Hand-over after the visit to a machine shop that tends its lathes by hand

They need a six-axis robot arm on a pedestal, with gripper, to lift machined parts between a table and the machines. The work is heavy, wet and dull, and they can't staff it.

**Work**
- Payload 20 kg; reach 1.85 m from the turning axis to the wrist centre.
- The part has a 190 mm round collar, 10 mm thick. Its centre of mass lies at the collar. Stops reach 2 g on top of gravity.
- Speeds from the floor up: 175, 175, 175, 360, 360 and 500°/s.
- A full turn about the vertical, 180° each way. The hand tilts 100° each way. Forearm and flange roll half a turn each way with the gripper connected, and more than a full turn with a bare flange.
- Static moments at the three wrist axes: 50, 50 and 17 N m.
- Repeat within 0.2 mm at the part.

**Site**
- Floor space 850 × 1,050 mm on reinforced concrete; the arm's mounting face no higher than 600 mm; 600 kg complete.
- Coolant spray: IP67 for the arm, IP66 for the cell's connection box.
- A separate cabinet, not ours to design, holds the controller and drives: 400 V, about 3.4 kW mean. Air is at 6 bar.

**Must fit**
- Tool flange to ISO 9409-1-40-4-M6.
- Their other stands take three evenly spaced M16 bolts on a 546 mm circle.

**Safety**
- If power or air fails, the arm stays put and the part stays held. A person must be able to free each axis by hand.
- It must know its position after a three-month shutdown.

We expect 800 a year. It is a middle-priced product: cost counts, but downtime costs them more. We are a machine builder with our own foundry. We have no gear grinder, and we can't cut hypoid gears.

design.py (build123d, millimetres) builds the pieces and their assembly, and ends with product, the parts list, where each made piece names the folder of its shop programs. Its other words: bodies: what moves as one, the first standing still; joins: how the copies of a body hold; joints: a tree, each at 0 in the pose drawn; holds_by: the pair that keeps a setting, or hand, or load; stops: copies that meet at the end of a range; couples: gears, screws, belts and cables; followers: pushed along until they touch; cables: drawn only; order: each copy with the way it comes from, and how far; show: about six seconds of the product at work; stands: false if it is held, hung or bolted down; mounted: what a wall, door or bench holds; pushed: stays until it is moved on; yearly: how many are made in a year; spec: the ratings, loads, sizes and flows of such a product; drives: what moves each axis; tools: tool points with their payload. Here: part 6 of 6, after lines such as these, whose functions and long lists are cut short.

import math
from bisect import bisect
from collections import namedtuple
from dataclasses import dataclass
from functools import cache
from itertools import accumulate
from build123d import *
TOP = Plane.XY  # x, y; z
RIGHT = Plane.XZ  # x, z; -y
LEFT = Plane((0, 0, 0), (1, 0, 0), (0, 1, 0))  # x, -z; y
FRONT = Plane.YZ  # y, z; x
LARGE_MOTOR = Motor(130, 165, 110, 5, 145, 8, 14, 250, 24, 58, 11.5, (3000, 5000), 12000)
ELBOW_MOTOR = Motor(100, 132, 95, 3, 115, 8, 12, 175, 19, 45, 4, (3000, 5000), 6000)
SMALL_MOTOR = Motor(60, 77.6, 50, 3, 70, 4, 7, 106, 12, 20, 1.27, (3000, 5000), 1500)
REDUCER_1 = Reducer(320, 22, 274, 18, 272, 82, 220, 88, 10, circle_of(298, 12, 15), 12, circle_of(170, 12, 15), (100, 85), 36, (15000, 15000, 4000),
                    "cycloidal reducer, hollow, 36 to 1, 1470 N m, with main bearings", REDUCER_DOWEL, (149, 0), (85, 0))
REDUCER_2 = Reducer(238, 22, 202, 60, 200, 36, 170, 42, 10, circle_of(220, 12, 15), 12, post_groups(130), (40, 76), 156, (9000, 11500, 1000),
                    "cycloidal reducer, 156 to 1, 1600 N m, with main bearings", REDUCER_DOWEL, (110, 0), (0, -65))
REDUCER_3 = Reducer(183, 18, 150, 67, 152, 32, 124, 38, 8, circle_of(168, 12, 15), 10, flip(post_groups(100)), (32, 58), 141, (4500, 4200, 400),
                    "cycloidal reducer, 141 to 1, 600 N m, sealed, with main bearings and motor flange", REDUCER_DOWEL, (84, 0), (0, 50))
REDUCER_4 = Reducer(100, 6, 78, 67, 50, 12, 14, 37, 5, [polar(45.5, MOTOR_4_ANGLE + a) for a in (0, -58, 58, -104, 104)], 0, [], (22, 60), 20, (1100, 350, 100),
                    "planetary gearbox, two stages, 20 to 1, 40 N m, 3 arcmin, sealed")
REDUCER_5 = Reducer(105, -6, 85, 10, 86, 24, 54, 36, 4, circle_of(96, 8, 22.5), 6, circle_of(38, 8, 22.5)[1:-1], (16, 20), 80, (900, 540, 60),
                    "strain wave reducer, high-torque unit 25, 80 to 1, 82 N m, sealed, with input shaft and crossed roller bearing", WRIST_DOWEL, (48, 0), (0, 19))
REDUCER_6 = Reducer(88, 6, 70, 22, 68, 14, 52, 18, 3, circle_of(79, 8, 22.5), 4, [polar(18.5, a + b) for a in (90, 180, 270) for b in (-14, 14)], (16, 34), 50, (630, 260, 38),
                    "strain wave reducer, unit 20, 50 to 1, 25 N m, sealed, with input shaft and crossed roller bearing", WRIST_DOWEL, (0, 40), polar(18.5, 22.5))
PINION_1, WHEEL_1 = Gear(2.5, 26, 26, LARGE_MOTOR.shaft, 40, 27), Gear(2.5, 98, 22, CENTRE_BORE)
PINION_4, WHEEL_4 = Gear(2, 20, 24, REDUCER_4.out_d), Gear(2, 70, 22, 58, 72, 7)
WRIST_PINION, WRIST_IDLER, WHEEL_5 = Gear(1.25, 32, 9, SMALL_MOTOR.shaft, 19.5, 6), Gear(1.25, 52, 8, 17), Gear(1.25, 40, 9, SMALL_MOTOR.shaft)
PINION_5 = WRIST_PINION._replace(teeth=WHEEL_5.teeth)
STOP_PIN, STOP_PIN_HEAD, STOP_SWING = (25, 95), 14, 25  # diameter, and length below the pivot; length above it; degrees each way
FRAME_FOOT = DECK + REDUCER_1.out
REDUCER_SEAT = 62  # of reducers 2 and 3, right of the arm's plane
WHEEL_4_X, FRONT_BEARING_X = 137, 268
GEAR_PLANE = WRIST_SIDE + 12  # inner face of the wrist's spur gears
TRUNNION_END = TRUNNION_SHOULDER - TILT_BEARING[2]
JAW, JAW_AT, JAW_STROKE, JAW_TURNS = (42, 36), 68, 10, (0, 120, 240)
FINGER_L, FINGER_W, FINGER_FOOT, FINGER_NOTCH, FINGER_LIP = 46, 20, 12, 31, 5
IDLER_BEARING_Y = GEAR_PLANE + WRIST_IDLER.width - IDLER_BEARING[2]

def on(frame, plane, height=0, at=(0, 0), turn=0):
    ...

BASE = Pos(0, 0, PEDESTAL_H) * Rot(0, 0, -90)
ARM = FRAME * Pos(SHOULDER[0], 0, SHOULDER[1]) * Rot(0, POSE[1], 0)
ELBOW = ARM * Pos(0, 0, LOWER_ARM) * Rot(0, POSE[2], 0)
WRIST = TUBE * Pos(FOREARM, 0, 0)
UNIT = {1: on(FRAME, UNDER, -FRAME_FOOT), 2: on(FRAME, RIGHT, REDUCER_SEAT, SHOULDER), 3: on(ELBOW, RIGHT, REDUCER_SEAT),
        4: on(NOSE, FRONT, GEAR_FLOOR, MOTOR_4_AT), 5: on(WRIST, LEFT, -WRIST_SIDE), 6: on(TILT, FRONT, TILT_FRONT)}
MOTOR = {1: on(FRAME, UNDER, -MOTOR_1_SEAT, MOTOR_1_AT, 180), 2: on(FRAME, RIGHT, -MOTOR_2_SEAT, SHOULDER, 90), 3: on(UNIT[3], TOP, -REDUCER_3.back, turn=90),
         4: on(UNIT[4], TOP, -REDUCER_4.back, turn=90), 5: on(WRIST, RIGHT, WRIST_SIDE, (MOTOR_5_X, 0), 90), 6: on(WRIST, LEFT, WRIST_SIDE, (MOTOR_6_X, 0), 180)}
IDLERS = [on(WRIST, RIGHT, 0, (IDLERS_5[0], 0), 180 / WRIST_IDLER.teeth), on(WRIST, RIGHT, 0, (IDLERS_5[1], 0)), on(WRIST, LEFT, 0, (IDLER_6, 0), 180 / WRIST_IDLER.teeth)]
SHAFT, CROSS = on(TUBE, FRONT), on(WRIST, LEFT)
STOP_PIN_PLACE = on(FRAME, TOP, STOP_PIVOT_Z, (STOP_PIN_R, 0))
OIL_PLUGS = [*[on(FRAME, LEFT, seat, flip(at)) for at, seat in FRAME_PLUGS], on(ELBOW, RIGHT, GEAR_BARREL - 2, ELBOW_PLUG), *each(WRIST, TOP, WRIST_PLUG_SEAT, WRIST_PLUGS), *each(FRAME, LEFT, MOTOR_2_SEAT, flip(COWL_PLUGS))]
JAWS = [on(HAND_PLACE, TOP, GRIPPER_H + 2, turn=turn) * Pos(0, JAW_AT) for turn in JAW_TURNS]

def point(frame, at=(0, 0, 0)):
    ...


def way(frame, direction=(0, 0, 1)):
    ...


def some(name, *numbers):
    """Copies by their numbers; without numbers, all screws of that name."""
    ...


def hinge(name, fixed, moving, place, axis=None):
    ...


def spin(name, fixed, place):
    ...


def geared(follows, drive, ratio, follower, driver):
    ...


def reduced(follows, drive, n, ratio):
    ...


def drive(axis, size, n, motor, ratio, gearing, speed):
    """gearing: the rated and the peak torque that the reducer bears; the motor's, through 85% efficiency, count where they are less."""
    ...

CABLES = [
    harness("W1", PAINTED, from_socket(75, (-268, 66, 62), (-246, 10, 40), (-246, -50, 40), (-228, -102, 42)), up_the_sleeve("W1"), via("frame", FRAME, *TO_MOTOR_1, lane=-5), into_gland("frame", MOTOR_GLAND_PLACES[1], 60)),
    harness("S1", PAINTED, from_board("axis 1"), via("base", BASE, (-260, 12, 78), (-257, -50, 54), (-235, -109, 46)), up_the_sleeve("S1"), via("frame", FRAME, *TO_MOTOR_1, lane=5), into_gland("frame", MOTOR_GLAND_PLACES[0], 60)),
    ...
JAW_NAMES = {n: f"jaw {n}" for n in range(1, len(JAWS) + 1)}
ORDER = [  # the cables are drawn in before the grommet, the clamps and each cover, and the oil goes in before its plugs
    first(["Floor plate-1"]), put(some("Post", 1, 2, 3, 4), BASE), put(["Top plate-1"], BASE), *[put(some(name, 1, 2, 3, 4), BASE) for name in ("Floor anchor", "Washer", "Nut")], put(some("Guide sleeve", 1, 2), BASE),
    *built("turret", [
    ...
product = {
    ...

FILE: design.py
    # The ranges are the controller's, which also keeps the arm off the pedestal and the base's plugs. The stop pin and the dampers meet their lugs just beyond them.
    "joints": [
        hinge("axis 1", "base", "frame", on(BASE, TOP, FRAME_FOOT), 1), hinge("axis 2", "frame", "lower arm", on(ARM, LEFT, -REDUCER_SEAT), 2), hinge("axis 3", "lower arm", "elbow", on(ELBOW, LEFT, -REDUCER_SEAT), 3),
        hinge("axis 4", "elbow", "forearm", on(SHAFT, TOP, FRONT_BEARING_X), 4), hinge("axis 5", "forearm", "tilt", CROSS, 5), hinge("axis 6", "tilt", "flange", UNIT[6], 6),
        {**hinge("stop pin", "frame", "stop pin", on(STOP_PIN_PLACE, FRONT)), "range": [-STOP_SWING, STOP_SWING], "holds_by": "load"},
        *[{"name": f"jaw {n}", "type": "slide", "on": "flange", "moves": f"jaw {n}", "at": point(jaw), "axis": way(jaw, (0, -1, 0)), "range": [0, JAW_STROKE]} for n, jaw in enumerate(JAWS, 1)],
        spin("wheel 1", "frame", UNIT[1]), spin("rotor 1", "frame", MOTOR[1]), spin("rotor 2", "frame", MOTOR[2]), spin("rotor 3", "elbow", MOTOR[3]), spin("pinion 4", "elbow", UNIT[4]), spin("rotor 4", "elbow", MOTOR[4]),
        spin("wheel 5", "forearm", on(WRIST, RIGHT, GEAR_PLANE)), *[spin(f"idler {n}", "forearm", on(idler, TOP, IDLER_BEARING_Y)) for n, idler in enumerate(IDLERS, 1)], spin("rotor 5", "forearm", MOTOR[5]),
        spin("mitre 6", "tilt", UNIT[6]), spin("cross shaft", "forearm", on(CROSS, TOP, TRUNNION_END)), spin("rotor 6", "forearm", MOTOR[6]),
    ],
    "stops": [{"joint": f"jaw {n}", "at": end, "between": [f"Gripper jaw-{n}", "Gripper body-1"]} for n in JAW_NAMES for end in (0, JAW_STROKE)]
    + [{"joint": "stop pin", "at": end, "between": ["Stop pin-1", "Frame-1"]} for end in (-STOP_SWING, STOP_SWING)],
    "followers": [{"joint": "stop pin", "between": ["Stop pin-1", "Base-1"], "pushed": True}],
    "couples": [
        reduced("wheel 1", "axis 1", 1, -REDUCER_1.ratio), geared("rotor 1", "wheel 1", -WHEEL_1.teeth / PINION_1.teeth, "Axis 1 pinion-1", "Axis 1 wheel-1"),
        reduced("rotor 2", "axis 2", 2, -REDUCER_2.ratio), reduced("rotor 3", "axis 3", 3, REDUCER_3.ratio),
        geared("pinion 4", "axis 4", -WHEEL_4.teeth / PINION_4.teeth, "Axis 4 pinion-1", "Axis 4 wheel-1"), reduced("rotor 4", "pinion 4", 4, REDUCER_4.ratio),
        reduced("wheel 5", "axis 5", 5, REDUCER_5.ratio), geared("idler 1", "wheel 5", -WHEEL_5.teeth / WRIST_IDLER.teeth, "Wrist idler-1", "Axis 5 wheel-1"),
        geared("idler 2", "idler 1", -1, "Wrist idler-2", "Wrist idler-1"), geared("rotor 5", "idler 2", -WRIST_IDLER.teeth / PINION_5.teeth, "Axis 5 pinion-1", "Wrist idler-2"),
        reduced("mitre 6", "axis 6", 6, -REDUCER_6.ratio), geared("cross shaft", "mitre 6", -1, "Mitre gear-1", "Mitre gear-2"),  # the cross shaft also turns one to one with axis 5
        geared("idler 3", "cross shaft", -WRIST_PINION.teeth / WRIST_IDLER.teeth, "Wrist idler-3", "Wrist pinion-2"), geared("rotor 6", "idler 3", -WRIST_IDLER.teeth / WRIST_PINION.teeth, "Wrist pinion-1", "Wrist idler-3"),
    ],
    "drives": [
        drive(1, "Large", 1, LARGE_MOTOR, REDUCER_1.ratio * WHEEL_1.teeth / PINION_1.teeth, (1470, 3675), 175), drive(2, "Large", 2, LARGE_MOTOR, REDUCER_2.ratio, (1600, 4000), 175),
        drive(3, "Elbow", 1, ELBOW_MOTOR, REDUCER_3.ratio, (600, 1500), 175), drive(4, "Small", 1, SMALL_MOTOR, REDUCER_4.ratio * WHEEL_4.teeth / PINION_4.teeth, (140, 210), 360),
        drive(5, "Small", 2, SMALL_MOTOR, REDUCER_5.ratio * WHEEL_5.teeth / PINION_5.teeth, (82, 178), 360), {**drive(6, "Small", 3, SMALL_MOTOR, REDUCER_6.ratio, (25, 56), 500), "with": "axis 5"},
        *[{"joint": f"jaw {n}", "by": ["Gripper body-1", f"Gripper jaw-{n}"], "rated": 750, "peak": 750, "speed": 100} for n in JAW_NAMES],  # one piston moves the three jaws together
    ],
    "tools": [{"on": "Gripper body-1", "at": point(JAWS[0], (0, -JAW_AT, FINGER_NOTCH)), "payload_kg": 20}],
    # Rails, all from the controller's cabinet, which holds their fuses, the six drives, the brake contactor and the stop chain that cuts them:
    #   motor power, 3 x 400 V, at the power socket: 8 A, and 24 A at peak, each to motors 1 and 2, 10 A to motor 3, 3 A each to motors 4 to 6
    #   PE, from the power socket to an earth screw each on connector plate, base cover and base, and in Wn to each motor's case and so to its casting; a strap bonds the lower arm to the frame
    #   brakes, 24 V 4 A, at the power socket, and by L3 through the brake release unit
    #   measuring board, 24 V 0.5 A with its serial link, at signal socket 1, by L1. It charges the battery with 40 mA by L2;
    #     without the 24 V the battery feeds only the turn counters, 0.6 mA, for over six months
    #   tooling, 24 V 2 A, at signal socket 2, by C1 to the junction box
    # Motor n with its brake: drive n, by cable Wn. Resolver n: input n of the measuring board, by cable Sn.
    # W7 and S7 carry axes 3 to 6 as far as the harness block in the elbow.
    # Valves: controller outputs, by C1 and C2. Gripper sensors: controller inputs, by C1, C3 and C4 to the sensor blocks.
    "cables": CABLES,
    "order": ORDER,
    "show": [
        {"move": {"axis 1": 45, "axis 2": 50, "axis 3": -25, "axis 5": -2, "axis 6": 30}, "seconds": 1.3},
        {"move": dict.fromkeys(JAW_NAMES.values(), JAW_STROKE), "seconds": 0.4},
        {"move": {"axis 2": 15, "axis 3": -35}, "seconds": 0.8},
        {"move": {"axis 1": -30, "axis 2": 55, "axis 3": -65, "axis 4": 40, "axis 5": -50, "axis 6": -60}, "seconds": 1.6},
        {"move": dict.fromkeys(JAW_NAMES.values(), 0), "seconds": 0.4},
        {"move": {f"axis {n}": 0 for n in range(1, 7)}, "seconds": 1.5},
    ],
    "stands": False,
    "mounted": ["Floor plate-1"] + some("Floor anchor", 1, 2, 3, 4),
    "spec": {"grams": 534000,
             "volts": 400, "watts": 3400, "ip": 67,  # of the arm; the cell's junction box is IP66
             "mates": [["Tool flange-1", "PCD 40"]],
             "loads": [{"joint": f"axis {n}", "newton_metres": torque} for n, torque in ((4, 50), (5, 50), (6, 17))],  # the hand with its full load, held level
             # An oil change on axis 2. The gripper's air runs in hoses, which stand among the cables
             "flows": [{"of": "oil", "bar": 0.3, "bore": 8, **{end: point(plug, (0, 0, -14)) for end, plug in zip(("in", "out"), OIL_PLUGS[-2:])}}]},
}
